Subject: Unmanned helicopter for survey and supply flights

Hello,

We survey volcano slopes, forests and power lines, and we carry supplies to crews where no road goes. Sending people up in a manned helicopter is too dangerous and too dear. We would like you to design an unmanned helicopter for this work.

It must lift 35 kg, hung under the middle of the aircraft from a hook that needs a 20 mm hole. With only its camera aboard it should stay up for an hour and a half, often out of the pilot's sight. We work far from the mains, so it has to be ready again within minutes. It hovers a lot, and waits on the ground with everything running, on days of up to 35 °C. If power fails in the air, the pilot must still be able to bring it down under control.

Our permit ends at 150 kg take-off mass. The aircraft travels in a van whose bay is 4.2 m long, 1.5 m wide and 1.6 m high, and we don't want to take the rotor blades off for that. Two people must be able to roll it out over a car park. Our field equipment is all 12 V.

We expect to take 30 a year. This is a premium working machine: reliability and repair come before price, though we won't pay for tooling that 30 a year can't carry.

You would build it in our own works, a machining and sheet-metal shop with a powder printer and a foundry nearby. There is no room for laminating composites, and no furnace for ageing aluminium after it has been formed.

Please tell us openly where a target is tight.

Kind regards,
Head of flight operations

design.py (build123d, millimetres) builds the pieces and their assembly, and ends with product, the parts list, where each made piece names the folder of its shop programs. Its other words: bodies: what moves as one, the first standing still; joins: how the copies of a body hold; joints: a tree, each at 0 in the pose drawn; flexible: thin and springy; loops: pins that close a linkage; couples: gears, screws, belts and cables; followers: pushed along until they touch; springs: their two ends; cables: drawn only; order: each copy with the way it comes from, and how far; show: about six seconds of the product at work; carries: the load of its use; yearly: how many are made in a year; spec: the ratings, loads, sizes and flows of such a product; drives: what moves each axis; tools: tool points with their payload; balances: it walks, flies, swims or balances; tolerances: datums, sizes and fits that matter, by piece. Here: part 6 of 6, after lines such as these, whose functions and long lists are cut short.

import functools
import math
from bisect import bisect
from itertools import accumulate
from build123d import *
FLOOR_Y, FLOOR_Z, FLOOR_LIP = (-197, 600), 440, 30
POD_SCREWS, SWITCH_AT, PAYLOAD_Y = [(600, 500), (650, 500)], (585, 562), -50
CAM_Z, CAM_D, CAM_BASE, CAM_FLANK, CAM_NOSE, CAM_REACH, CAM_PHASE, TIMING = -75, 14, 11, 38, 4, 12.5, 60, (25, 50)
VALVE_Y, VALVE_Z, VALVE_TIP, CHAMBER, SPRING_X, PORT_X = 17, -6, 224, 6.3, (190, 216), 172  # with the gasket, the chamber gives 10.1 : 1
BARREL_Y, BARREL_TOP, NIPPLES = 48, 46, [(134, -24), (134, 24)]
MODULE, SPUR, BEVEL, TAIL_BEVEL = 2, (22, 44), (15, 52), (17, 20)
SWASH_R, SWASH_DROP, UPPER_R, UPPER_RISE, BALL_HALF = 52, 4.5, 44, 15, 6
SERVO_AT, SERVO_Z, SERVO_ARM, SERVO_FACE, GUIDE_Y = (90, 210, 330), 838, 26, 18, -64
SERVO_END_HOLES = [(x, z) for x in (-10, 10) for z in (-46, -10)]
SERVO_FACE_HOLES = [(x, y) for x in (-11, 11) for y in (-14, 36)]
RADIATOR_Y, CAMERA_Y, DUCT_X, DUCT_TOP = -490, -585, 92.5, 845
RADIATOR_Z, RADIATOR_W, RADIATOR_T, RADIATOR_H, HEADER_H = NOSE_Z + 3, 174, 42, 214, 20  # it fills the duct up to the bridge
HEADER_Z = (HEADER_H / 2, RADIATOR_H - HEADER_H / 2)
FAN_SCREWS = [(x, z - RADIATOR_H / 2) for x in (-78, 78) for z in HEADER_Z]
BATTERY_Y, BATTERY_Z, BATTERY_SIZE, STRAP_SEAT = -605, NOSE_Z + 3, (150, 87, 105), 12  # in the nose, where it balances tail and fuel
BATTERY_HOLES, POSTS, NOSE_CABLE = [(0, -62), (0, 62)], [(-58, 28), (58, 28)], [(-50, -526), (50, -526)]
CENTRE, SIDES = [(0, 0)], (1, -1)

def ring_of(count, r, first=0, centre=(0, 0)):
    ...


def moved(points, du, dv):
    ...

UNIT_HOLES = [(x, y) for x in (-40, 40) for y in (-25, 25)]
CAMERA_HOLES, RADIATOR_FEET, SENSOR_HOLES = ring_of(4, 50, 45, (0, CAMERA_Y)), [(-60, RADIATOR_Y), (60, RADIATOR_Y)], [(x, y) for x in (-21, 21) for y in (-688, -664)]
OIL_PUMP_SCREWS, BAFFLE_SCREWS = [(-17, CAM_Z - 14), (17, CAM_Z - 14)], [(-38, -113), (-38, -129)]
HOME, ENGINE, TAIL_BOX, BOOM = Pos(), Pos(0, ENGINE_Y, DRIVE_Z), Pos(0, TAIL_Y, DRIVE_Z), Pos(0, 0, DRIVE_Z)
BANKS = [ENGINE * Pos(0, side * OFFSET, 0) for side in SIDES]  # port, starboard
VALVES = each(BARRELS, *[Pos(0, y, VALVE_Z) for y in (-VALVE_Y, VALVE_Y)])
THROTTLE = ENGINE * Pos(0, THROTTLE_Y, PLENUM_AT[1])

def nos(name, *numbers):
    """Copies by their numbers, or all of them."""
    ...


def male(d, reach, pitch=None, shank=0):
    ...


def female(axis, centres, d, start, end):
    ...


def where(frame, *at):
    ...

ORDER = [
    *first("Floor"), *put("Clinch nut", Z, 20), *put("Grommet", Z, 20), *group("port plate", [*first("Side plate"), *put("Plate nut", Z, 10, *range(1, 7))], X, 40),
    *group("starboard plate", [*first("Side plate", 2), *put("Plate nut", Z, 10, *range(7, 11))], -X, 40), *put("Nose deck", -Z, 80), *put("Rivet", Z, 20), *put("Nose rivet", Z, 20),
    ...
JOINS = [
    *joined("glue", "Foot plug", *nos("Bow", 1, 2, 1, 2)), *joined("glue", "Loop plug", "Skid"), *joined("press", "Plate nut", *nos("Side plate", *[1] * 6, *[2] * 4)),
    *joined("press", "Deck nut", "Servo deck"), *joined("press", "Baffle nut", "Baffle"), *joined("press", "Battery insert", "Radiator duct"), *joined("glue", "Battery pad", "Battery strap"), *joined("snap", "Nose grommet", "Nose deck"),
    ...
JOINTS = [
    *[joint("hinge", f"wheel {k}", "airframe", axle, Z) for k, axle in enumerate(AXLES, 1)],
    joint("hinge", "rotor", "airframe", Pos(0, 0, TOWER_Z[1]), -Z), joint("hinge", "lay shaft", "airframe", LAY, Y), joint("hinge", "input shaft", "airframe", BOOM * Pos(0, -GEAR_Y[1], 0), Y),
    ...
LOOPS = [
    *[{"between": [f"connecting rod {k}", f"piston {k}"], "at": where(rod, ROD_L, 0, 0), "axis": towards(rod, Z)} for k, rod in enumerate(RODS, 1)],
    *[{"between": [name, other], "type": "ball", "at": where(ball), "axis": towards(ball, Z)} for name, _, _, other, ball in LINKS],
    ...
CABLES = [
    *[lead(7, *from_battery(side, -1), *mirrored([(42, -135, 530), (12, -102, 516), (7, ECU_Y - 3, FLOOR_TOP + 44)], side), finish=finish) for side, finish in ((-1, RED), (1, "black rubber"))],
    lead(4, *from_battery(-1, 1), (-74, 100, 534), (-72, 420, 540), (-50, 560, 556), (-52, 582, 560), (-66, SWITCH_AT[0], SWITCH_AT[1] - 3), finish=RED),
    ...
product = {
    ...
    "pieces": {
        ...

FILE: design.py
        "Rear crankcase": {"folder": "rear_crankcase", "material": "aluminium A356", "finish": "aluminium"},
        "Front crankcase": {"folder": "front_crankcase", "material": "aluminium A356", "finish": "aluminium"},
        "Front cover": {"folder": "front_cover", "material": "aluminium A356", "finish": "aluminium"},
        "Case screw": {"bought": "ISO4762 M6x110"},
        "Case dowel": {"bought": "ISO2338 6x16"},
        "Main bearing outer": {"bought": "BEARING 6205"},
        "Main bearing inner": {"bought": "BEARING 6205"},
        "Crank seal": {"bought": "lip seal 25 x 40 x 7", "finish": "black rubber", "material": "rubber FKM", "grams": 9},
        "Rear crank": {"folder": "rear_crank", "material": "alloy steel 42CrMo4", "finish": "steel"},
        "Front crank": {"folder": "front_crank", "material": "alloy steel 42CrMo4", "finish": "steel"},
        "Centre web": {"folder": "centre_web", "material": "case-hardening steel 16MnCr5", "finish": "steel"},
        "Clutch key": {"bought": "parallel key DIN 6885 B 6 x 6 x 14", "finish": "steel", "grams": 4},
        "Rotor key": {"bought": "parallel key DIN 6885 A 5 x 5 x 25", "finish": "steel", "grams": 5},
        "Crank washer": {"folder": "crank_washer", "material": "steel C45", "finish": "blackened steel"},
        "Crank screw, thread lock": {"bought": "ISO7380 M8x16"},
        "Connecting rod": {"folder": "connecting_rod", "material": "case-hardening steel 16MnCr5", "finish": "steel"},
        "Big-end bearing": {"bought": "crank pin needle bearing cage 25 x 32 x 16", "finish": "steel", "grams": 25},
        "Piston pin": {"bought": "piston pin 15 x 56, hardened and ground", "finish": "steel", "grams": 50},
        "Pin plug": {"folder": "pin_plug", "material": "phosphor bronze", "finish": "bronze"},
        "Piston": {"folder": "piston", "material": "aluminium 2618", "finish": "aluminium"},
        "Piston ring": {"bought": "piston ring (gas seal) 66 x 1.5", "finish": "steel", "material": "cast iron", "grams": 5, "flexible": True},
        "Cylinder": {"folder": "cylinder", "material": "aluminium 6061-T6", "finish": "aluminium"},
        "Head gasket": {"folder": "head_gasket", "material": "copper", "finish": "copper"},
        "Port head": {"folder": "port_head", "material": "aluminium 6061-T6", "finish": "aluminium"},
        "Starboard head": {"folder": "starboard_head", "material": "aluminium 6061-T6", "finish": "aluminium"},
        "Valve seat": {"folder": "valve_seat", "material": "cast iron", "finish": "steel"},
        "Valve guide": {"folder": "valve_guide", "material": "phosphor bronze", "finish": "bronze"},
        "Head screw": {"bought": "ISO4762 M8x140"},
        "Rocker cover": {"folder": "rocker_cover", "material": "aluminium 6061-T6", "finish": "aluminium"},
        "Cover gasket": {"folder": "cover_gasket", "material": "rubber FKM", "finish": "black rubber"},
        "Rocker cover screw": {"bought": "ISO7380 M5x12"},
        "Camshaft": {"folder": "camshaft", "material": "alloy steel 42CrMo4", "finish": "steel"},
        "Cam": {"folder": "cam", "material": "case-hardening steel 16MnCr5", "finish": "steel"},
        "Cam gear": {"folder": "cam_gear", "material": "case-hardening steel 16MnCr5", "finish": "steel"},
        "Cam gear pin": {"bought": "ISO2338 3x26"},
        "Crank gear": {"folder": "crank_gear", "material": "case-hardening steel 16MnCr5", "finish": "steel"},
        "Pushrod": {"folder": "pushrod", "material": "bearing steel 100Cr6", "finish": "steel"},
        "Tappet": {"folder": "tappet", "material": "bearing steel 100Cr6", "finish": "steel"},
        "Rocker": {"folder": "rocker", "material": "alloy steel 42CrMo4", "finish": "steel"},
        "Lash screw": {"bought": "ISO4026 M5x12"},
        "Lash nut": {"bought": "ISO4035 M5"},
        "Rocker shaft": {"folder": "rocker_shaft", "material": "bearing steel 100Cr6", "finish": "steel"},
        "Rocker clip": {"bought": "DIN6799 7"},
        "Valve": {"folder": "valve", "material": "stainless steel 420", "finish": "steel"},
        "Valve spring": {"folder": "valve_spring", "material": "spring steel", "finish": "steel"},
        "Spring retainer": {"folder": "spring_retainer", "material": "steel C45", "finish": "blackened steel"},
        "Valve clip": {"bought": "DIN6799 4"},
        "Generator rotor": {"bought": "starter-generator 12 V 600 W", "finish": "blackened steel", "grams": 1100},
        "Generator stator": {"bought": "starter-generator 12 V 600 W", "finish": "copper", "grams": 600},
        "Stator screw, thread lock": {"bought": "ISO4762 M5x30"},
        "Lead grommet": {"bought": "oil-proof rubber grommet 11 for a cable of 7", "finish": "black rubber", "material": "rubber FKM", "grams": 2},
        "Oil pump": {"bought": "trochoid oil pump with pickup and strainer", "finish": "aluminium", "grams": 160, "threads": female("y", OIL_PUMP_SCREWS, 5, 54, 42)},
        "Oil pump rotor": {"bought": "trochoid oil pump with pickup and strainer", "finish": "steel", "grams": 30},
        "Oil pump pin": {"bought": "ISO2338 3x18"},
        "Oil pump washer": {"bought": "copper sealing washer DIN 7603 A 5 x 9 x 1", "finish": "copper", "material": "copper", "grams": 0.4},
        "Oil pump screw": {"bought": "ISO4762 M5x30"},
        "Baffle": {"folder": "baffle", "material": "steel DC01", "finish": "steel"},
        "Baffle nut": {"bought": "CLINCH M4"},
        "Baffle washer": {"bought": "copper sealing washer DIN 7603 A 4 x 8 x 1", "finish": "copper", "material": "copper", "grams": 0.3},
        "Baffle screw": {"bought": "ISO4762 M4x12"},
        "Oil filter": {"bought": "spin-on oil filter 50 on a head with two barbs and a jet in its M16 stud", "finish": "black paint", "grams": 190, "threads": male(16, 16, 2)},
        "Oil nipple": {"bought": "hose nipple M8", "finish": "aluminium", "grams": 5, "threads": male(8, 8)},
        "Oil filler": {"bought": "filler and breather plug M12", "finish": "brass", "grams": 22, "threads": male(12, 12)},
        "Water pump": {"bought": "coolant pump 12 V 30 W", "finish": "aluminium", "grams": 280},
        "Ignition coil": {"bought": "twin-spark ignition coil 12 V", "finish": "black plastic", "grams": 260},
        "Accessory screw": {"bought": "ISO4762 M5x14"},
        "Crank pickup": {"bought": "crank position sensor (encoder) M10 with a side outlet", "finish": "black plastic", "grams": 22, "threads": male(10, 25)},
        "Spark plug": {"bought": "spark plug M10 x 1, reach 19", "finish": "white ceramic", "grams": 35, "threads": male(10, 19, 1)},
        "Plug cap": {"bought": "spark plug cap", "finish": "black rubber", "material": "rubber", "grams": 20},
        "Water nipple": {"bought": "hose nipple M10", "finish": "aluminium", "grams": 8, "threads": male(10, 10)},
        "Intake manifold": {"folder": "intake_manifold", "material": "PA12", "finish": "black plastic"},
        "Port seal": {"bought": "ORING 27x2", "finish": "black rubber", "material": "rubber FKM"},
        "Manifold screw": {"bought": "ISO4762 M5x14"},
        "Injector": {"bought": "fuel injector 12 V", "finish": "black plastic", "grams": 35},
        "Injector seal": {"bought": "ORING 9x2", "finish": "black rubber", "material": "rubber FKM"},
        "Injector screw": {"bought": "TAPPING 3.9x13"},
        "Throttle body": {"bought": "throttle body 32 with servo 12 V 0.8 N m, position sensor and pressure sensor", "finish": "aluminium", "grams": 330},
        "Butterfly": {"bought": "throttle body 32 with servo 12 V 0.8 N m, position sensor and pressure sensor", "finish": "brass", "grams": 20},
        "Throttle seal": {"bought": "ORING 44x2", "finish": "black rubber", "material": "rubber FKM"},
        "Throttle screw": {"bought": "TAPPING 3.9x13"},
        "Air filter": {"bought": "clamp-on air filter 96 x 42", "finish": "#b0402a plastic", "material": "rubber", "grams": 130},

        "Port exhaust pipe": {"folder": "port_exhaust_pipe", "material": "titanium grade 2", "finish": "#51463e paint"},
        "Starboard exhaust pipe": {"folder": "starboard_exhaust_pipe", "material": "titanium grade 2", "finish": "#51463e paint"},
        "Exhaust outlet": {"folder": "exhaust_outlet", "material": "titanium grade 2", "finish": "#51463e paint"},
        "Exhaust flange": {"folder": "exhaust_flange", "material": "titanium grade 2", "finish": "#51463e paint"},
        "Exhaust gasket": {"bought": "copper crush ring 21 x 26 x 2", "finish": "copper", "material": "copper", "grams": 2},
        "Exhaust screw": {"bought": "ISO4762 M5x12"},
        "Muffler shell": {"folder": "muffler_shell", "material": "titanium grade 2", "finish": "#857e68 paint"},
        "Muffler wall": {"folder": "muffler_wall", "material": "titanium grade 2", "finish": "#857e68 paint"},
        "Muffler end": {"folder": "muffler_end", "material": "titanium grade 2", "finish": "#857e68 paint"},
        "Muffler hanger": {"folder": "muffler_hanger", "material": "titanium grade 2", "finish": "#857e68 paint"},
        "Hanger screw": {"bought": "ISO4762 M6x14"},
        "Shoe carrier": {"folder": "shoe_carrier", "material": "steel C45", "finish": "blackened steel"},
        "Clutch shoe": {"folder": "clutch_shoe", "material": "steel C45", "finish": "blackened steel"},
        "Clutch lining": {"bought": "moulded friction lining 118 x 13 x 3", "finish": "#6b5a45 plastic", "material": "bakelite", "grams": 12},
        "Garter spring": {"bought": "garter spring 7 x 94, wire 2, 360 N", "finish": "steel", "grams": 55},
        "Shoe cover": {"folder": "shoe_cover", "material": "mild steel S235", "finish": "blackened steel"},
        "Clutch drum": {"folder": "clutch_drum", "material": "steel C45", "finish": "blackened steel"},
        "Freewheel": {"bought": "sprag freewheel CSK 30 P, 138 N m", "finish": "steel", "grams": 210},
        "Freewheel key": {"bought": "parallel key DIN 6885 part 3, B 8 x 5 x 16, 42CrMo4", "finish": "steel", "grams": 5},
        "Engine plate": {"folder": "engine_plate", "material": "aluminium 6061-T6", "finish": "aluminium"},
        "Bell dowel": {"bought": "ISO2338 5x24"},
        "Bell screw": {"bought": "ISO4762 M5x12"},
        "Engine screw": {"bought": "ISO4762 M8x20"},
        "Gear case": {"folder": "gear_case", "material": "aluminium A356", "finish": "aluminium"},
        "Mount screw, thread lock": {"bought": "ISO7380 M8x14"},
        "Clutch housing": {"folder": "clutch_housing", "material": "aluminium 6061-T6", "finish": "aluminium"},
        "Tail gear cover": {"folder": "tail_gear_cover", "material": "aluminium 6061-T6", "finish": "aluminium"},
        "Cover screw": {"bought": "ISO4762 M6x18"},
        "Cover dowel": {"bought": "ISO2338 6x16"},
        "Gear lid": {"folder": "gear_lid", "material": "aluminium 6061-T6", "finish": "aluminium"},
        "Lid screw": {"bought": "ISO4762 M5x16"},
        "Breather": {"bought": "breather plug M10", "finish": "brass", "grams": 12, "threads": male(10, 8)},
        "Rotor pickup": {"bought": "magnetic rotor speed pickup (encoder) M10", "finish": "black plastic", "grams": 21, "threads": male(10, 18)},
        "Drain plug": {"bought": "magnetic drain plug M12", "finish": "steel", "grams": 28, "threads": male(12, 12)},
        "Sight glass": {"bought": "oil level window 16, push-in", "finish": "clear", "material": "PC", "grams": 4},
        "Pinion shaft": {"folder": "pinion_shaft", "material": "case-hardening steel 16MnCr5", "finish": "steel"},
        "Output pinion shaft": {"folder": "output_pinion_shaft", "material": "case-hardening steel 16MnCr5", "finish": "steel"},
        "Pinion bearing outer": {"bought": "BEARING 6002"},
        "Pinion bearing inner": {"bought": "BEARING 6002"},
        "Input bearing outer": {"bought": "ball bearing 6906, 30 x 47 x 9", "finish": "steel", "grams": 30},
        "Input bearing inner": {"bought": "ball bearing 6906, 30 x 47 x 9", "finish": "steel", "grams": 18},
        "Input seal": {"bought": "lip seal 30 x 40 x 5", "finish": "black rubber", "material": "rubber FKM", "grams": 6},
        "Cover bearing outer": {"bought": "BEARING 6004"},
        "Cover bearing inner": {"bought": "BEARING 6004"},
        "Shaft seal": {"bought": "lip seal 20 x 30 x 5", "finish": "black rubber", "material": "rubber NBR", "grams": 4},
        "Lay shaft": {"folder": "lay_shaft", "material": "alloy steel 42CrMo4", "finish": "steel"},
        "Lay key": {"bought": "parallel key DIN 6885 B 6 x 6 x 16, 42CrMo4", "finish": "steel", "grams": 5},
        "Pinion key": {"bought": "parallel key DIN 6885 part 3, A 6 x 4 x 28, 42CrMo4", "finish": "steel", "grams": 5},
        "Lay bearing outer": {"bought": "BEARING 6004"},
        "Lay bearing inner": {"bought": "BEARING 6004"},
        "Spur wheel": {"folder": "spur_wheel", "material": "case-hardening steel 16MnCr5", "finish": "steel"},
        "Lay washer": {"folder": "lay_washer", "material": "steel C45", "finish": "blackened steel"},
        "Lay screw, thread lock": {"bought": "ISO4762 M6x16"},
        "Bevel pinion": {"bought": "bevel gear, module 3, 15 teeth, case-hardened", "finish": "steel", "material": "case-hardening steel 16MnCr5", "grams": 190},
        "Crown wheel": {"bought": "bevel gear, module 3, 52 teeth, case-hardened", "finish": "steel", "material": "case-hardening steel 16MnCr5", "grams": 1500},
        "Mast": {"folder": "mast", "material": "alloy steel 42CrMo4", "finish": "blackened steel"},
        "Mast key": {"bought": "parallel key DIN 6885 A 8 x 7 x 32", "finish": "steel", "grams": 13},
        "Mast washer": {"folder": "mast_washer", "material": "steel C45", "finish": "blackened steel"},
        "Mast screw, thread lock": {"bought": "ISO4762 M12x25"},
        "Mast tower": {"folder": "mast_tower", "material": "aluminium 6061-T6", "finish": "aluminium"},
        "Tower screw": {"bought": "ISO4762 M6x16"},
        "Mast bearing outer": {"bought": "ball bearing 6006-2RS, 30 x 55 x 13", "finish": "steel", "grams": 85},
        "Mast bearing inner": {"bought": "ball bearing 6006-2RS, 30 x 55 x 13", "finish": "steel", "grams": 35},
        "Mast collar": {"folder": "mast_collar", "material": "steel C45", "finish": "blackened steel"},
        "Collar screw, thread lock": {"bought": "ISO4026 M6x8"},
        "Servo deck": {"folder": "servo_deck", "material": "aluminium 6061-T6", "finish": "black anodised"},
        "Deck nut": {"bought": "CLINCH M5"},
        "Deck screw": {"bought": "ISO7380 M5x12"},
        "Servo case": {"bought": "geared servo 12 V 8 N m with position sensor", "finish": "black plastic", "grams": 260, "threads": female("z", [(x, SERVO_FACE - y) for x, y in SERVO_END_HOLES], 4, 42, 33) + female("y", SERVO_FACE_HOLES, 4, SERVO_FACE, SERVO_FACE + 7)},
        "Servo output": {"bought": "geared servo 12 V 8 N m with position sensor", "finish": "steel", "grams": 15, "threads": female("y", CENTRE, 4, BALL_HALF + 0.3, BALL_HALF + 12)},
        "Tail servo case": {"bought": "geared servo 12 V 12 N m with position sensor", "finish": "black plastic", "grams": 260, "threads": female("z", [(x, SERVO_FACE - y) for x, y in SERVO_END_HOLES], 4, 42, 33) + female("y", SERVO_FACE_HOLES, 4, SERVO_FACE, SERVO_FACE + 7)},
        "Tail servo output": {"bought": "geared servo 12 V 12 N m with position sensor", "finish": "steel", "grams": 15, "threads": female("y", CENTRE, 4, BALL_HALF + 0.3, BALL_HALF + 12)},
        "Servo screw": {"bought": "ISO7380 M4x10"},
        "Servo arm": {"folder": "servo_arm", "material": "aluminium 7075-T6", "finish": "black anodised"},
        "Arm washer": {"bought": "ISO7089 M4"},
        "Arm screw, thread lock": {"bought": "ISO7380 M4x10"},
        "Swash guide": {"folder": "swash_guide", "material": "aluminium 7075-T6", "finish": "black anodised"},
        "Guide screw": {"bought": "ISO7380 M4x12"},
        "Swash ball": {"bought": "spherical plain bearing GE 30 C", "finish": "chrome", "grams": 70},
        "Swash seat": {"bought": "spherical plain bearing GE 30 C", "finish": "steel", "grams": 70},
        "Turning ring": {"folder": "turning_ring", "material": "aluminium 7075-T6", "finish": "black anodised"},
        "Swash bearing inner": {"bought": "ball bearing 6811-2RS, 55 x 72 x 9", "finish": "steel", "grams": 28},
        "Swash bearing outer": {"bought": "ball bearing 6811-2RS, 55 x 72 x 9", "finish": "steel", "grams": 55},
        "Standing ring": {"folder": "standing_ring", "material": "aluminium 7075-T6", "finish": "black anodised"},
        "Guide ball": {"bought": "pivot ball 9.5, bore 5", "finish": "chrome", "grams": 2},
        "Guide pin": {"bought": "shoulder screw 5 x 35, M4", "finish": "steel", "grams": 7, "threads": male(4, 6)},
        "Washout block": {"folder": "washout_block", "material": "aluminium 7075-T6", "finish": "black anodised"},
        "Washout arm": {"folder": "washout_arm", "material": "aluminium 7075-T6", "finish": "black anodised"},
        "Washout pivot": {"bought": "shoulder screw 5 x 6, M4", "finish": "steel", "grams": 3, "threads": male(4, 6)},
        "Radius link": {"folder": "radius_link", "material": "aluminium 7075-T6", "finish": "black anodised"},
        "Link pivot": {"bought": "shoulder screw 5 x 30, M4", "finish": "steel", "grams": 7, "threads": male(4, 5.5)},
        "Hub": {"folder": "hub", "material": "aluminium 7075-T6", "finish": "black anodised"},
        "Hub bolt": {"bought": "close-fit socket screw M8 x 55, plain shank 40, class 12.9", "finish": "blackened steel", "grams": 28, "threads": male(8, 55, shank=40)},
        "Hub nut": {"bought": "ISO7040 M8"},
        "Washout pin": {"bought": "ISO2338 4x60"},
        "Spindle": {"folder": "spindle", "material": "alloy steel 42CrMo4", "finish": "steel"},
        "Flap damper": {"bought": "rubber bush 15 x 30 x 16, 90 Shore A", "finish": "black rubber", "material": "rubber NBR", "grams": 11},
        "Grip shim": {"bought": "shim ring DIN 988 15 x 20 x 1", "finish": "steel", "grams": 1},
        "Grip": {"folder": "grip", "material": "aluminium 7075-T6", "finish": "black anodised"},
        "Grip bearing outer": {"bought": "BEARING 6002"},
        "Grip bearing inner": {"bought": "BEARING 6002"},
        "Thrust shim": {"bought": "shim ring DIN 988 25 x 32 x 1", "finish": "steel", "grams": 2},
        "Thrust bearing seat": {"bought": "cylindrical roller thrust bearing 81202, 15 x 32 x 12", "finish": "steel", "grams": 16},
        "Thrust bearing race": {"bought": "cylindrical roller thrust bearing 81202, 15 x 32 x 12", "finish": "steel", "grams": 28},
        "Spindle washer": {"folder": "spindle_washer", "material": "steel C45", "finish": "blackened steel"},
        "Spindle screw, thread lock": {"bought": "ISO4762 M10x25"},
        "Pitch horn": {"folder": "pitch_horn", "material": "aluminium 7075-T6", "finish": "black anodised"},
        "Horn screw, thread lock": {"bought": "ISO4762 M5x14"},
        "Blade root": {"folder": "blade_root", "material": "aluminium 7075-T6", "finish": "#e4e4e0 paint"},
        "Blade cuff": {"folder": "blade_cuff", "material": "PA12", "finish": "#e4e4e0 paint"},
        "Main blade": {"folder": "main_blade", "material": "aluminium 6063-T6", "finish": "#e4e4e0 paint"},
        "Nose weight": {"bought": "lead wire 8, 1179 long", "finish": "steel", "grams": 672},
        "Blade tip": {"folder": "blade_tip", "material": "PA12", "finish": "#e4e4e0 paint"},
        "Tang pin": {"bought": "ISO2338 6x18"},
        "Blade bolt": {"bought": "close-fit socket screw M12 x 60, plain shank 42, class 12.9", "finish": "blackened steel", "grams": 70, "threads": male(12, 60, shank=42)},
        "Blade nut": {"bought": "ISO7040 M12"},
        "Seesaw": {"folder": "seesaw", "material": "aluminium 7075-T6", "finish": "black anodised"},
        "Teeter pivot": {"bought": "shoulder screw 6 x 9, M5", "finish": "steel", "grams": 5, "threads": male(5, 6)},
        "Mixer": {"folder": "mixer", "material": "aluminium 7075-T6", "finish": "black anodised"},
        "Mixer pivot": {"bought": "shoulder screw 6 x 17, M5", "finish": "steel", "grams": 7, "threads": male(5, 6)},
        "Bar bearing outer": {"bought": "BEARING 6800"},
        "Bar bearing inner": {"bought": "BEARING 6800"},
        "Stabiliser bar": {"folder": "stabiliser_bar", "material": "hardened shaft steel", "finish": "blackened steel"},
        "Paddle arm": {"folder": "paddle_arm", "material": "aluminium 7075-T6", "finish": "black anodised"},
        "Paddle": {"folder": "paddle", "material": "PA12", "finish": "#26262a paint"},
        "Bar pin": {"bought": "ISO2338 3x18"},
        "Rod end": {"bought": "rod end M4 with wide ball", "finish": "blackened steel", "grams": 7, "threads": female("z", CENTRE, 4, 18, 8)},
        "Rod end ball": {"bought": "rod end M4 with wide ball", "finish": "chrome", "grams": 3},
        "Rod nut": {"bought": "ISO4035 M4"},
        "Ball screw, thread lock": {"bought": "ISO4762 M4x18"},
        "Servo rod": {"folder": "servo_rod", "material": "stainless steel 304", "finish": "blackened steel"},
        "Long rod": {"folder": "long_rod", "material": "stainless steel 304", "finish": "blackened steel"},
        "Pitch stud": {"bought": "ROD M4x38"},
        "Paddle rod": {"folder": "paddle_rod", "material": "stainless steel 304", "finish": "blackened steel"},
        "Tail stud": {"bought": "ROD M4x22"},
        "Rudder stud": {"bought": "ROD M4x32"},
        "Radius stud": {"bought": "ROD M4x29"},
        "Drive sleeve": {"folder": "drive_sleeve", "material": "steel C45", "finish": "blackened steel"},
        "Front drive shaft": {"folder": "front_drive_shaft", "material": "hardened shaft steel", "finish": "steel"},
        "Rear drive shaft": {"folder": "rear_drive_shaft", "material": "hardened shaft steel", "finish": "steel"},
        "Shaft pin": {"bought": "ISO2338 5x26"},
        "Pinion shaft pin": {"bought": "ISO2338 5x16"},
        "Coupling hub": {"folder": "coupling_hub", "material": "aluminium 7075-T6", "finish": "aluminium"},
        "Coupling pin": {"bought": "ISO2338 8x18"},
        "Coupling disc": {"folder": "coupling_disc", "material": "rubber NR", "finish": "black rubber"},
        "Centring pin": {"bought": "ISO2338 12x30"},
        "Boom shell": {"folder": "boom_shell", "material": "aluminium 5052-H32", "finish": "#eef0f2 paint"},
        "Boom flange": {"folder": "boom_flange", "material": "aluminium 6061-T6", "finish": "aluminium"},
        "Boom frame": {"folder": "boom_frame", "material": "aluminium 6061-T6", "finish": "aluminium"},
        "Boom end": {"folder": "boom_end", "material": "aluminium 6061-T6", "finish": "aluminium"},
        "Boom screw": {"bought": "ISO4762 M6x25"},
        "Boom dowel": {"bought": "ISO2338 6x20"},
        "Needle bearing": {"bought": "drawn-cup needle bearing HK 1612, no inner ring", "finish": "steel", "grams": 12},
        "Tail pinion shaft": {"folder": "tail_pinion_shaft", "material": "alloy steel 42CrMo4", "finish": "steel"},
        "Tail bearing outer": {"bought": "BEARING 6001"},
        "Tail bearing inner": {"bought": "BEARING 6001"},
        "Tail pinion": {"bought": "bevel gear, module 2, 17 teeth, case-hardened", "finish": "steel", "material": "case-hardening steel 16MnCr5", "grams": 47},
        "Tail gear": {"bought": "bevel gear, module 2, 20 teeth, case-hardened", "finish": "steel", "material": "case-hardening steel 16MnCr5", "grams": 62},
        "Gear pin": {"bought": "ISO2338 3x16"},
        "Tail case": {"folder": "tail_case", "material": "aluminium 6061-T6", "finish": "black anodised"},
        "Tail case screw": {"bought": "ISO4762 M5x16"},
        "Tail lid": {"folder": "tail_lid", "material": "aluminium 6061-T6", "finish": "black anodised"},
        "Tail lid screw": {"bought": "ISO4762 M4x12"},
        "Tail rotor shaft": {"folder": "tail_rotor_shaft", "material": "alloy steel 42CrMo4", "finish": "steel"},
        "Slider key": {"bought": "parallel key DIN 6885 A 4 x 4 x 32", "finish": "steel", "grams": 4},
        "Tail hub": {"folder": "tail_hub", "material": "alloy steel 42CrMo4", "finish": "blackened steel"},
        "Tail hub pin": {"bought": "ISO2338 4x24"},
        "Tail grip": {"folder": "tail_grip", "material": "aluminium 7075-T6", "finish": "black anodised"},
        "Tail grip bearing outer": {"bought": "BEARING 688"},
        "Tail grip bearing inner": {"bought": "BEARING 688"},
        "Tail thrust shim": {"bought": "shim ring 13 x 16 x 1", "finish": "steel", "grams": 0.5},
        "Tail thrust seat": {"bought": "thrust ball bearing F8-16M, 8 x 16 x 5", "finish": "steel", "grams": 1},
        "Tail thrust race": {"bought": "thrust ball bearing F8-16M, 8 x 16 x 5", "finish": "steel", "grams": 3},
        "Tail grip washer": {"bought": "ISO7089 M5"},
        "Tail grip screw, thread lock": {"bought": "ISO4762 M5x10"},
        "Tail blade": {"folder": "tail_blade", "material": "PA12", "finish": "#26262a paint"},
        "Tail tang": {"folder": "tail_tang", "material": "aluminium 7075-T6", "finish": "aluminium"},
        "Tail blade bolt": {"bought": "close-fit socket screw M6 x 32, plain shank 22, class 12.9", "finish": "blackened steel", "grams": 10, "threads": male(6, 32, shank=22)},
        "Tail blade nut": {"bought": "ISO7040 M6"},
        "Pitch slider": {"folder": "pitch_slider", "material": "aluminium 7075-T6", "finish": "black anodised"},
        "Slider bearing inner": {"bought": "BEARING 6804"},
        "Slider bearing outer": {"bought": "BEARING 6804"},
        "Pitch ring": {"folder": "pitch_ring", "material": "aluminium 7075-T6", "finish": "black anodised", "threads": female("x", CENTRE, 4, -21, -16)},
        "Ball stud": {"folder": "ball_stud", "material": "stainless steel 303", "finish": "stainless steel", "threads": male(4, 4.5)},
        "Bellcrank": {"folder": "bellcrank", "material": "aluminium 7075-T6", "finish": "black anodised"},
        "Bellcrank pivot": {"bought": "shoulder screw 8 x 8, M6", "finish": "steel", "grams": 7, "threads": male(6, 4)},
        "Tail deck": {"folder": "tail_deck", "material": "aluminium 6061-T6", "finish": "black anodised"},
        "Tail guard": {"folder": "tail_guard", "material": "PA12", "finish": "#1e1e20 paint"},
        "Guard screw": {"bought": "ISO4762 M5x20"},
        "Whip antenna": {"bought": "dipole antenna 73 MHz for the pilot's transmitter", "finish": "#d8d8d8 plastic", "material": "PA6", "grams": 120},
        "Whip screw": {"bought": "TAPPING 3.9x32"},
        "Tail cover": {"folder": "tail_cover", "material": "PA12", "finish": "#33456e paint"},
        "Fin": {"folder": "fin", "material": "PA12", "finish": "#d0202c paint"},
        "Tail cap": {"folder": "tail_cap", "material": "PA12", "finish": "#a81c26 paint"},
        "Tail cover screw": {"bought": "ISO7380 M4x10"},
        "Antenna tray": {"folder": "antenna_tray", "material": "PA12", "finish": "#1e1e20 paint"},
        "GNSS antenna": {"bought": "GNSS antenna and compass module 5 V", "finish": "#3a3c40 plastic", "grams": 110, "threads": female("z", [(-20, 0), (20, 0)], 4, 0, 8)},
        "GNSS screw": {"bought": "ISO7380 M4x10"},
        "Fuel tank": {"folder": "fuel_tank", "material": "HDPE", "finish": "#e8e6dc plastic"},
        "Filler cap": {"bought": "vented expanding filler cap 44", "finish": "black plastic", "material": "rubber NBR", "grams": 60},
        "Tank bush": {"bought": "fuel tank bush 14", "finish": "black rubber", "material": "rubber NBR", "grams": 2},
        "Fuel nipple": {"bought": "push-in tank outlet, bore 6", "finish": "brass", "grams": 14},
        "Tank strap": {"folder": "tank_strap", "material": "stainless steel 304", "finish": "stainless steel"},
        "Strap screw": {"bought": "ISO7380 M5x8"},
        "Fuel pump": {"bought": "fuel pump with filter and regulator 12 V 36 W", "finish": "aluminium", "grams": 320, "threads": female("z", [(-30, 0), (30, 0)], 4, 0, 8)},
        "Engine controller": {"bought": "injection and starter-generator controller 12 V with a protected 25 A thermostat output", "finish": "black plastic", "grams": 620, "threads": female("z", UNIT_HOLES, 4, 0, 8)},
        "Radio": {"bought": "data-link modem and control receiver 12 V 12 W", "finish": "aluminium", "grams": 450, "threads": female("z", UNIT_HOLES, 4, 0, 8)},
        "Unit screw, thread lock": {"bought": "ISO7380 M4x8"},
        "Damper": {"bought": "rubber mount 14 x 14, M4", "finish": "black rubber", "material": "rubber NR", "grams": 6, "threads": female("z", CENTRE, 4, 0, 6.5) + female("z", CENTRE, 4, 14, 7.5)},
        "Inertial unit": {"bought": "inertial measurement unit 5 V", "finish": "#c87828 paint", "grams": 210},
        "Battery": {"bought": "sealed lead battery 12 V 9 Ah", "finish": "black plastic", "grams": 3300, "threads": female("z", POSTS, 6, BATTERY_SIZE[2] + 8, BATTERY_SIZE[2] - 3)},
        "Battery strap": {"folder": "battery_strap", "material": "aluminium 5052-H32", "finish": "black anodised"},
        "Battery pad": {"bought": "self-adhesive foam pad 70 x 30 x 6", "finish": "black rubber", "material": "foam", "grams": 2},
        "Battery insert": {"bought": "INSERT M5x10"},
        "Battery screw": {"bought": "ISO4762 M5x12"},
        "Terminal fuse": {"bought": "twin terminal fuse 150 A and 20 A", "finish": "red plastic", "grams": 70},
        "Terminal screw": {"bought": "ISO4762 M6x25"},
        "Minus screw": {"bought": "ISO4762 M6x10"},
        "Control box": {"folder": "control_box", "material": "aluminium 6061-T6", "finish": "black anodised"},
        "Control box screw": {"bought": "ISO7380 M4x10"},
        "Control board": {"folder": "control_board", "material": "FR4", "finish": "green"},
        "Board screw": {"bought": "ISO4762 M3x8"},
        "Grommet": {"bought": "rubber grommet 32", "finish": "black rubber", "material": "rubber EPDM", "grams": 5},
        "Nose grommet": {"bought": "rubber grommet 20", "finish": "black rubber", "material": "rubber EPDM", "grams": 2},
        "Stop button": {"bought": "latching stop button M16 x 1, 12 V 5 A", "finish": "#d01818 plastic", "grams": 30, "threads": male(16, 10, 1)},
        "Master switch": {"bought": "rotary master switch M16 x 1, 12 V 25 A", "finish": "black plastic", "grams": 35, "threads": male(16, 10, 1)},
        "Switch nut": {"bought": "panel nut M16 x 1", "finish": "brass", "grams": 4, "threads": [{"male": False, "d": 16, "pitch": 1, "from": [0, 0, 0], "to": [0, 0, 3]}]},
        "Radiator": {"bought": "brazed aluminium two-row radiator 174 x 214 x 42 with pressure cap and temperature sensor", "finish": "#303236 paint", "material": "aluminium 3003-H14", "grams": 1200,
                     "threads": female("z", moved(RADIATOR_FEET, 0, -RADIATOR_Y), 5, 0, 10) + female("y", moved(FAN_SCREWS, 0, RADIATOR_H / 2), 5, RADIATOR_T / 2, RADIATOR_T / 2 - 10)
                     + [t for s in SIDES for t in female("x", [(0, HEADER_Z[1])], 5, s * RADIATOR_W / 2, s * (RADIATOR_W / 2 - 10))]},
        "Radiator foot": {"bought": "rubber washer 5 x 18 x 3", "finish": "black rubber", "material": "rubber EPDM", "grams": 1},
        "Radiator screw, thread lock": {"bought": "ISO7380 M5x12"},
        "Fan shroud": {"bought": "radiator fan 165 with shroud and brushless motor 12 V 200 W, driver and Hall sensors, 7000 rpm, 750 m3/h at 380 Pa, for air to 110 C", "finish": "black plastic", "grams": 600},
        "Fan impeller": {"bought": "radiator fan 165 with shroud and brushless motor 12 V 200 W, driver and Hall sensors, 7000 rpm, 750 m3/h at 380 Pa, for air to 110 C", "finish": "black plastic", "grams": 220},
        "Fan screw, thread lock": {"bought": "ISO7380 M5x12"},
        "Camera base": {"bought": "pan camera 12 V 15 W with servo and encoder", "finish": "#2a2a34 plastic", "grams": 600, "threads": female("z", ring_of(4, 50, 45), 5, 0, -10)},
        "Camera turret": {"bought": "pan camera 12 V 15 W with servo and encoder", "finish": "#2a2a34 plastic", "grams": 1500},
        "Camera screw": {"bought": "ISO7380 M5x10"},
        "Pilot camera": {"bought": "forward camera 12 V 3 W", "finish": "black plastic", "grams": 260, "threads": [t for s in SIDES for t in female("x", [(-832, 532), (-832, 568)], 4, s * 33, s * 23)]},
        "Pilot camera screw": {"bought": "ISO7380 M4x8"},
        "Link radome": {"bought": "satellite link antenna", "finish": "#6a7062 plastic", "grams": 420, "threads": female("z", [(0, -30), (0, 30)], 4, 0, -8)},
        "Radome screw": {"bought": "ISO7380 M4x10"},
        "Antenna nut": {"bought": "panel nut M10 x 0.75", "finish": "brass", "grams": 2, "threads": [{"male": False, "d": 10, "pitch": 0.75, "from": [0, 0, 0], "to": [0, 0, 3]}]},
        "Stub antenna": {"bought": "stub antenna 2.4 GHz, M10", "finish": "black plastic", "grams": 25, "threads": [{"male": True, "d": 10, "pitch": 0.75, "from": [0, 0, 0], "to": [0, 0, 10]}]},
        "Lamp housing": {"folder": "lamp_housing", "material": "PA12", "finish": "#1e1e20 paint"},
        "Lamp screw": {"bought": "ISO4762 M5x12"},
        "Status lamp": {"bought": "LED status lamp 12 V 4 W", "finish": "clear", "material": "PC", "grams": 90},
        "Radiator duct": {"folder": "radiator_duct", "material": "PA12", "finish": "#1c1d22 paint"},
        "Duct screw": {"bought": "TAPPING 3.9x13"},
        "Hood": {"folder": "hood", "material": "PA12", "finish": "#1c1d22 paint"},
        "Hood screw": {"bought": "TAPPING 3.9x13"},
        "Port nose cowl": {"folder": "port_nose_cowl", "material": "PA12", "finish": "#eef0f2 paint"},
        "Port engine cowl": {"folder": "port_engine_cowl", "material": "PA12", "finish": "#eef0f2 paint"},
        "Port rear cowl": {"folder": "port_rear_cowl", "material": "PA12", "finish": "#eef0f2 paint"},
        "Starboard nose cowl": {"folder": "starboard_nose_cowl", "material": "PA12", "finish": "#eef0f2 paint"},
        "Starboard engine cowl": {"folder": "starboard_engine_cowl", "material": "PA12", "finish": "#eef0f2 paint"},
        "Starboard rear cowl": {"folder": "starboard_rear_cowl", "material": "PA12", "finish": "#eef0f2 paint"},
        "Cowl screw": {"bought": "ISO7380 M5x10"},
        "Port top cover": {"folder": "port_top_cover", "material": "PA12", "finish": "#d0202c paint"},
        "Starboard top cover": {"folder": "starboard_top_cover", "material": "PA12", "finish": "#d0202c paint"},
        "Top cover screw": {"bought": "ISO7380 M5x10"},
    },
    "bodies": {
        "airframe": ["Gear case-1"],
        "wheel 1": ["Wheel-1"],
        "wheel 2": ["Wheel-2"],
        "crankshaft": [*nos("Main bearing inner", 1, 2), "Rear crank-1", "Front crank-1", "Centre web-1", "Clutch key-1", "Rotor key-1", "Crank washer-1", *nos("Crank screw, thread lock", 1, 2), "Crank gear-1", "Generator rotor-1", "Shoe carrier-1", *nos("Clutch shoe", 1, 2, 3), *nos("Clutch lining", 1, 2, 3), "Garter spring-1", "Shoe cover-1"],
        "connecting rod 1": ["Connecting rod-1", "Big-end bearing-1", "Piston pin-1", *nos("Pin plug", 1, 2)],
        "connecting rod 2": ["Connecting rod-2", "Big-end bearing-2", "Piston pin-2", *nos("Pin plug", 3, 4)],
        "piston 1": ["Piston-1", *nos("Piston ring", 1, 2)],
        "piston 2": ["Piston-2", *nos("Piston ring", 3, 4)],
        "camshaft": ["Camshaft-1", *nos("Cam", 1, 2, 3, 4), "Cam gear-1", "Cam gear pin-1", "Oil pump pin-1", "Oil pump rotor-1"],
        "pushrod 1": ["Pushrod-1", "Tappet-1"],
        "pushrod 2": ["Pushrod-2", "Tappet-2"],
        "pushrod 3": ["Pushrod-3", "Tappet-3"],
        "pushrod 4": ["Pushrod-4", "Tappet-4"],
        "rocker 1": ["Rocker-1", "Lash screw-1", "Lash nut-1"],
        "rocker 2": ["Rocker-2", "Lash screw-2", "Lash nut-2"],
        "rocker 3": ["Rocker-3", "Lash screw-3", "Lash nut-3"],
        "rocker 4": ["Rocker-4", "Lash screw-4", "Lash nut-4"],
        "valve 1": ["Valve-1", "Spring retainer-1", "Valve clip-1"],
        "valve 2": ["Valve-2", "Spring retainer-2", "Valve clip-2"],
        "valve 3": ["Valve-3", "Spring retainer-3", "Valve clip-3"],
        "valve 4": ["Valve-4", "Spring retainer-4", "Valve clip-4"],
        "throttle": ["Butterfly-1"],
        "input shaft": ["Clutch drum-1", "Freewheel-1", "Freewheel key-1", "Pinion shaft-1", "Pinion bearing inner-1", "Input bearing inner-1"],
        "tail shaft": ["Output pinion shaft-1", "Pinion bearing inner-2", "Cover bearing inner-1", "Drive sleeve-1", "Front drive shaft-1", "Rear drive shaft-1", *nos("Shaft pin", 1, 2, 3, 4), "Pinion shaft pin-1", *nos("Coupling hub", 1, 2), *nos("Coupling pin", 1, 2, 3, 4), "Coupling disc-1", "Centring pin-1", "Tail pinion shaft-1", *nos("Tail bearing inner", 1, 2), "Tail pinion-1", "Gear pin-1"],
        "lay shaft": ["Lay shaft-1", *nos("Lay key", 1, 2), "Pinion key-1", *nos("Lay bearing inner", 1, 2), *nos("Spur wheel", 1, 2), *nos("Lay washer", 1, 2), *nos("Lay screw, thread lock", 1, 2), "Bevel pinion-1"],
        "rotor": ["Crown wheel-1", "Mast-1", "Mast key-1", "Mast washer-1", "Mast screw, thread lock-1", *nos("Mast bearing inner", 1, 2), "Mast collar-1", "Collar screw, thread lock-1", "Hub-1", "Hub bolt-1", "Hub nut-1", *nos("Washout pin", 1, 2), "Spindle-1", *nos("Flap damper", 1, 2), *nos("Grip shim", 1, 2), *nos("Grip bearing inner", 1, 2, 3, 4), *nos("Thrust bearing race", 1, 2), *nos("Spindle washer", 1, 2), *nos("Spindle screw, thread lock", 1, 2)],
        "servo 1": ["Servo output-1", "Servo arm-1", "Arm washer-1", "Arm screw, thread lock-1", "Rod end ball-1", "Ball screw, thread lock-1"],
        "servo 2": ["Servo output-2", "Servo arm-2", "Arm washer-2", "Arm screw, thread lock-2", "Rod end ball-3", "Ball screw, thread lock-3"],
        "servo 3": ["Servo output-3", "Servo arm-3", "Arm washer-3", "Arm screw, thread lock-3", "Rod end ball-5", "Ball screw, thread lock-5"],
        "servo 4": ["Tail servo output-1", "Servo arm-4", "Arm washer-4", "Arm screw, thread lock-4", "Rod end ball-23", "Ball screw, thread lock-23"],
        "swash ball": ["Swash ball-1"],
        "turning ring": ["Swash seat-1", "Turning ring-1", "Swash bearing inner-1", *nos("Rod end ball", 7, 9, 25, 26), *nos("Ball screw, thread lock", 7, 9, 25, 26)],
        "standing ring": ["Swash bearing outer-1", "Standing ring-1", "Guide pin-1", *nos("Rod end ball", 2, 4, 6), *nos("Ball screw, thread lock", 2, 4, 6)],
        "guide ball": ["Guide ball-1"],
        "washout block": ["Washout block-1", *nos("Washout pivot", 1, 2)],
        "washout arm 1": ["Washout arm-1", "Link pivot-1", "Rod end ball-15", "Ball screw, thread lock-15"],
        "washout arm 2": ["Washout arm-2", "Link pivot-2", "Rod end ball-17", "Ball screw, thread lock-17"],
        "radius link 1": ["Radius link-1", "Rod end-25", "Rod nut-23", "Radius stud-1"],
        "radius link 2": ["Radius link-2", "Rod end-26", "Rod nut-24", "Radius stud-2"],
        "blade 1": ["Grip-1", *nos("Grip bearing outer", 1, 2), "Thrust shim-1", "Thrust bearing seat-1", "Pitch horn-1", *nos("Horn screw, thread lock", 1, 2), "Blade root-1", "Blade cuff-1", "Main blade-1", "Nose weight-1", "Blade tip-1", *nos("Tang pin", *range(1, 9)), "Blade bolt-1", "Blade nut-1", "Rod end ball-11", "Ball screw, thread lock-11"],
        "blade 2": ["Grip-2", *nos("Grip bearing outer", 3, 4), "Thrust shim-2", "Thrust bearing seat-2", "Pitch horn-2", *nos("Horn screw, thread lock", 3, 4), "Blade root-2", "Blade cuff-2", "Main blade-2", "Nose weight-2", "Blade tip-2", *nos("Tang pin", *range(9, 17)), "Blade bolt-2", "Blade nut-2", "Rod end ball-13", "Ball screw, thread lock-13"],
        "seesaw": ["Seesaw-1", *nos("Teeter pivot", 1, 2), *nos("Mixer pivot", 1, 2), *nos("Bar bearing outer", 1, 2)],
        "mixer 1": ["Mixer-1", *nos("Rod end ball", 8, 12), *nos("Ball screw, thread lock", 8, 12)],
        "mixer 2": ["Mixer-2", *nos("Rod end ball", 10, 14), *nos("Ball screw, thread lock", 10, 14)],
        "stabiliser": [*nos("Bar bearing inner", 1, 2), "Stabiliser bar-1", *nos("Paddle arm", 1, 2), *nos("Paddle", 1, 2), *nos("Bar pin", 1, 2, 3, 4), *nos("Rod end ball", 16, 18), *nos("Ball screw, thread lock", 16, 18)],
        "servo rod 1": [*nos("Rod end", 1, 2), *nos("Rod nut", 1, 2), "Servo rod-1"],
        "servo rod 2": [*nos("Rod end", 3, 4), *nos("Rod nut", 3, 4), "Servo rod-2"],
        "servo rod 3": [*nos("Rod end", 5, 6), *nos("Rod nut", 5, 6), "Servo rod-3"],
        "long rod 1": [*nos("Rod end", 7, 8), *nos("Rod nut", 7, 8), "Long rod-1"],
        "long rod 2": [*nos("Rod end", 9, 10), *nos("Rod nut", 9, 10), "Long rod-2"],
        "pitch link 1": [*nos("Rod end", 11, 12), *nos("Rod nut", 11, 12), "Pitch stud-1"],
        "pitch link 2": [*nos("Rod end", 13, 14), *nos("Rod nut", 13, 14), "Pitch stud-2"],
        "paddle rod 1": [*nos("Rod end", 15, 16), *nos("Rod nut", 15, 16), "Paddle rod-1"],
        "paddle rod 2": [*nos("Rod end", 17, 18), *nos("Rod nut", 17, 18), "Paddle rod-2"],
        "tail link 1": [*nos("Rod end", 19, 20), "Rod nut-19", "Tail stud-1"],
        "tail link 2": [*nos("Rod end", 21, 22), "Rod nut-20", "Tail stud-2"],
        "rudder rod": [*nos("Rod end", 23, 24), *nos("Rod nut", 21, 22), "Rudder stud-1"],
        "pitch slider": [*nos("Rod end ball", 19, 21), *nos("Ball screw, thread lock", 19, 21), "Pitch slider-1", "Slider bearing inner-1"],
        "tail blade 1": ["Rod end ball-20", "Ball screw, thread lock-20", "Tail grip-1", *nos("Tail grip bearing outer", 1, 2), "Tail thrust shim-1", "Tail thrust seat-1", "Tail blade-1", "Tail tang-1", "Tail blade bolt-1", "Tail blade nut-1"],
        "tail blade 2": ["Rod end ball-22", "Ball screw, thread lock-22", "Tail grip-2", *nos("Tail grip bearing outer", 3, 4), "Tail thrust shim-2", "Tail thrust seat-2", "Tail blade-2", "Tail tang-2", "Tail blade bolt-2", "Tail blade nut-2"],
        "bellcrank": ["Rod end ball-24", "Ball screw, thread lock-24", "Bellcrank-1"],
        "tail rotor": [*nos("Tail bearing inner", 3, 4), "Tail gear-1", "Gear pin-2", "Tail rotor shaft-1", "Slider key-1", "Tail hub-1", "Tail hub pin-1", *nos("Tail grip bearing inner", 1, 2, 3, 4), *nos("Tail thrust race", 1, 2), *nos("Tail grip washer", 1, 2), *nos("Tail grip screw, thread lock", 1, 2)],
        "pitch ring": ["Slider bearing outer-1", "Pitch ring-1", "Ball stud-1"],
        "camera": ["Camera turret-1"],
        "fan": ["Fan impeller-1"],
    },
    "joins": JOINS,
    "joints": JOINTS,
    "loops": LOOPS,
    "couples": [
        {"follows": "lay shaft", "drive": "rotor", "ratio": -BEVEL[1] / BEVEL[0], "between": ["Bevel pinion-1", "Crown wheel-1"]},
        {"follows": "input shaft", "drive": "lay shaft", "ratio": -SPUR[1] / SPUR[0], "between": ["Pinion shaft-1", "Spur wheel-2"]},
        {"follows": "tail shaft", "drive": "lay shaft", "ratio": -SPUR[1] / SPUR[0], "between": ["Output pinion shaft-1", "Spur wheel-1"]},
        {"follows": "tail rotor", "drive": "tail shaft", "ratio": TAIL_BEVEL[0] / TAIL_BEVEL[1], "between": ["Tail gear-1", "Tail pinion-1"]},
        {"follows": "crankshaft", "drive": "input shaft", "ratio": 1, "between": ["Clutch lining-1", "Clutch drum-1"], "friction": True},
        {"follows": "camshaft", "drive": "crankshaft", "ratio": -TIMING[0] / TIMING[1], "between": ["Cam gear-1", "Crank gear-1"]},
    ],
    # Each valve's spring pushes rocker and pushrod back to the cam
    "followers": [f for k in (1, 2, 3, 4) for f in ({"joint": f"pushrod {k}", "between": [f"Tappet-{k}", f"Cam-{k}"], "toward": -1}, {"joint": f"rocker {k}", "between": [f"Rocker-{k}", f"Pushrod-{k}"], "toward": -1},
                                                    {"joint": f"valve {k}", "between": [f"Valve-{k}", f"Lash screw-{k}"], "toward": -1})],
    "springs": [{"copy": f"Valve spring-{k}", "from": ["airframe", where(valve, SPRING_X[0], 0, 0)], "to": [f"valve {k}", where(valve, SPRING_X[1], 0, 0)]} for k, valve in enumerate(VALVES, 1)],
    "drives": [
        {"joint": "rotor", "by": ["Cylinder-1", "Piston-1"], "rated": 200, "peak": 220, "speed": 5190},
        *[{"joint": f"servo {k}", "by": [f"Servo case-{k}", f"Servo output-{k}"], "rated": 4, "peak": 8, "speed": 300} for k in (1, 2, 3)],
        {"joint": "servo 4", "by": ["Tail servo case-1", "Tail servo output-1"], "rated": 6, "peak": 12, "speed": 200},
        {"joint": "throttle", "by": ["Throttle body-1", "Butterfly-1"], "rated": 0.4, "peak": 0.8, "speed": 300},
        {"joint": "camera", "by": ["Camera base-1", "Camera turret-1"], "rated": 0.5, "peak": 1, "speed": 90},
        {"joint": "fan", "by": ["Fan shroud-1", "Fan impeller-1"], "rated": 0.2, "peak": 0.22, "speed": 42000},
    ],
    "tools": [{"on": "Payload bracket-1", "at": where(HOME, 0, PAYLOAD_Y, FLOOR_Z - 44), "payload_kg": 35}],
    "balances": True,
    "carries": [{"on": ["Payload bracket-1"], "newtons": 345}],
    # Supply: the starter-generator (12 V, 600 W, 50 A) charges the battery (12 V, 9 Ah, 120 A cranking) through the engine controller. Both fuses stand on the battery's plus post.
    #   Engine controller, behind the 150 A fuse, on two 10 mm2 leads: starter-generator, crank pickup, coil 4 A, two injectors 1 A, throttle servo 1 A, fuel pump 3 A, coolant pump 2.5 A.
    #   It reads the radiator's temperature sensor, and from 85 C, or if that lead breaks, runs the fan (17 A, with its own driver) from a protected 25 A output on two 2.5 mm2 cores.
    #   Control board, behind the 20 A fuse and the master switch, on two 2.5 mm2 leads and a 23 A plug: servo rail 12 V 10 A (F2, relay K1) to four servos of 2 A peak, each with its own driver and a pulse input;
    #   equipment rail 12 V 4 A (F3) to modem, both cameras and the lamp (Q1); 5 V 1 A (F1, U1) to the inertial unit, both GNSS modules and the rotor pickup; 3.3 V (U2) to the microcontroller.
    #   Each pin-out on the board has a plug of its own series and pin count, so no lead fits a socket that would harm it. Both cameras' video crosses the board to the modem.
    #   The stop button holds K1: pressed, it cuts the servo rail and the engine controller's enable line, and so ignition and fuel pump. The fan stops with them. There is no brake.
    #   The leads' ties, the hoses' clips and tees, and the heat sleeves where leads pass the muffler are not drawn
    "cables": CABLES,
    "order": ORDER,
    "show": [{"move": {"rotor": 90, "throttle": 70, "fan": 720}, "seconds": 1.5}, {"move": {"rotor": 360, "servo 1": 25, "servo 2": 25, "servo 3": 25, "servo 4": 8}, "seconds": 1.5, "steady": True},
             {"move": {"rotor": 720, "servo 1": -5, "servo 2": 20, "servo 3": 20, "servo 4": -8, "camera": 120}, "seconds": 1.5, "steady": True},
             {"move": {"rotor": 1080, "servo 1": 0, "servo 2": 0, "servo 3": 0, "servo 4": 0, "camera": -60}, "seconds": 1.5, "steady": True}],
    "tolerances": {"together": [["Gear case", "Gear lid"], ["Blade root", "Main blade"]]},  # their pin holes get a last reaming as pairs, at assembly
    "spec": {
        "grams": 84000,  # an estimate: 82 kg empty with camera and satellite link, and 2 kg of transport wheels
        "volts": 12,
        "flows": [{"of": "air", "bar": 1, "in": where(THROTTLE, 0, 45, 0), "out": where(BANKS[0], PORT_X, VALVE_Y, 15), "open": {"throttle": 80}, "bore": 12},
                  {"of": "water", "bar": 1.1, "in": where(BANKS[0], *NIPPLES[0], BARREL_TOP + 18), "out": where(BANKS[0], *NIPPLES[1], BARREL_TOP + 18), "bore": 5}],
        "loads": [{"joint": "rotor", "newton_metres": 220}],
    },
}
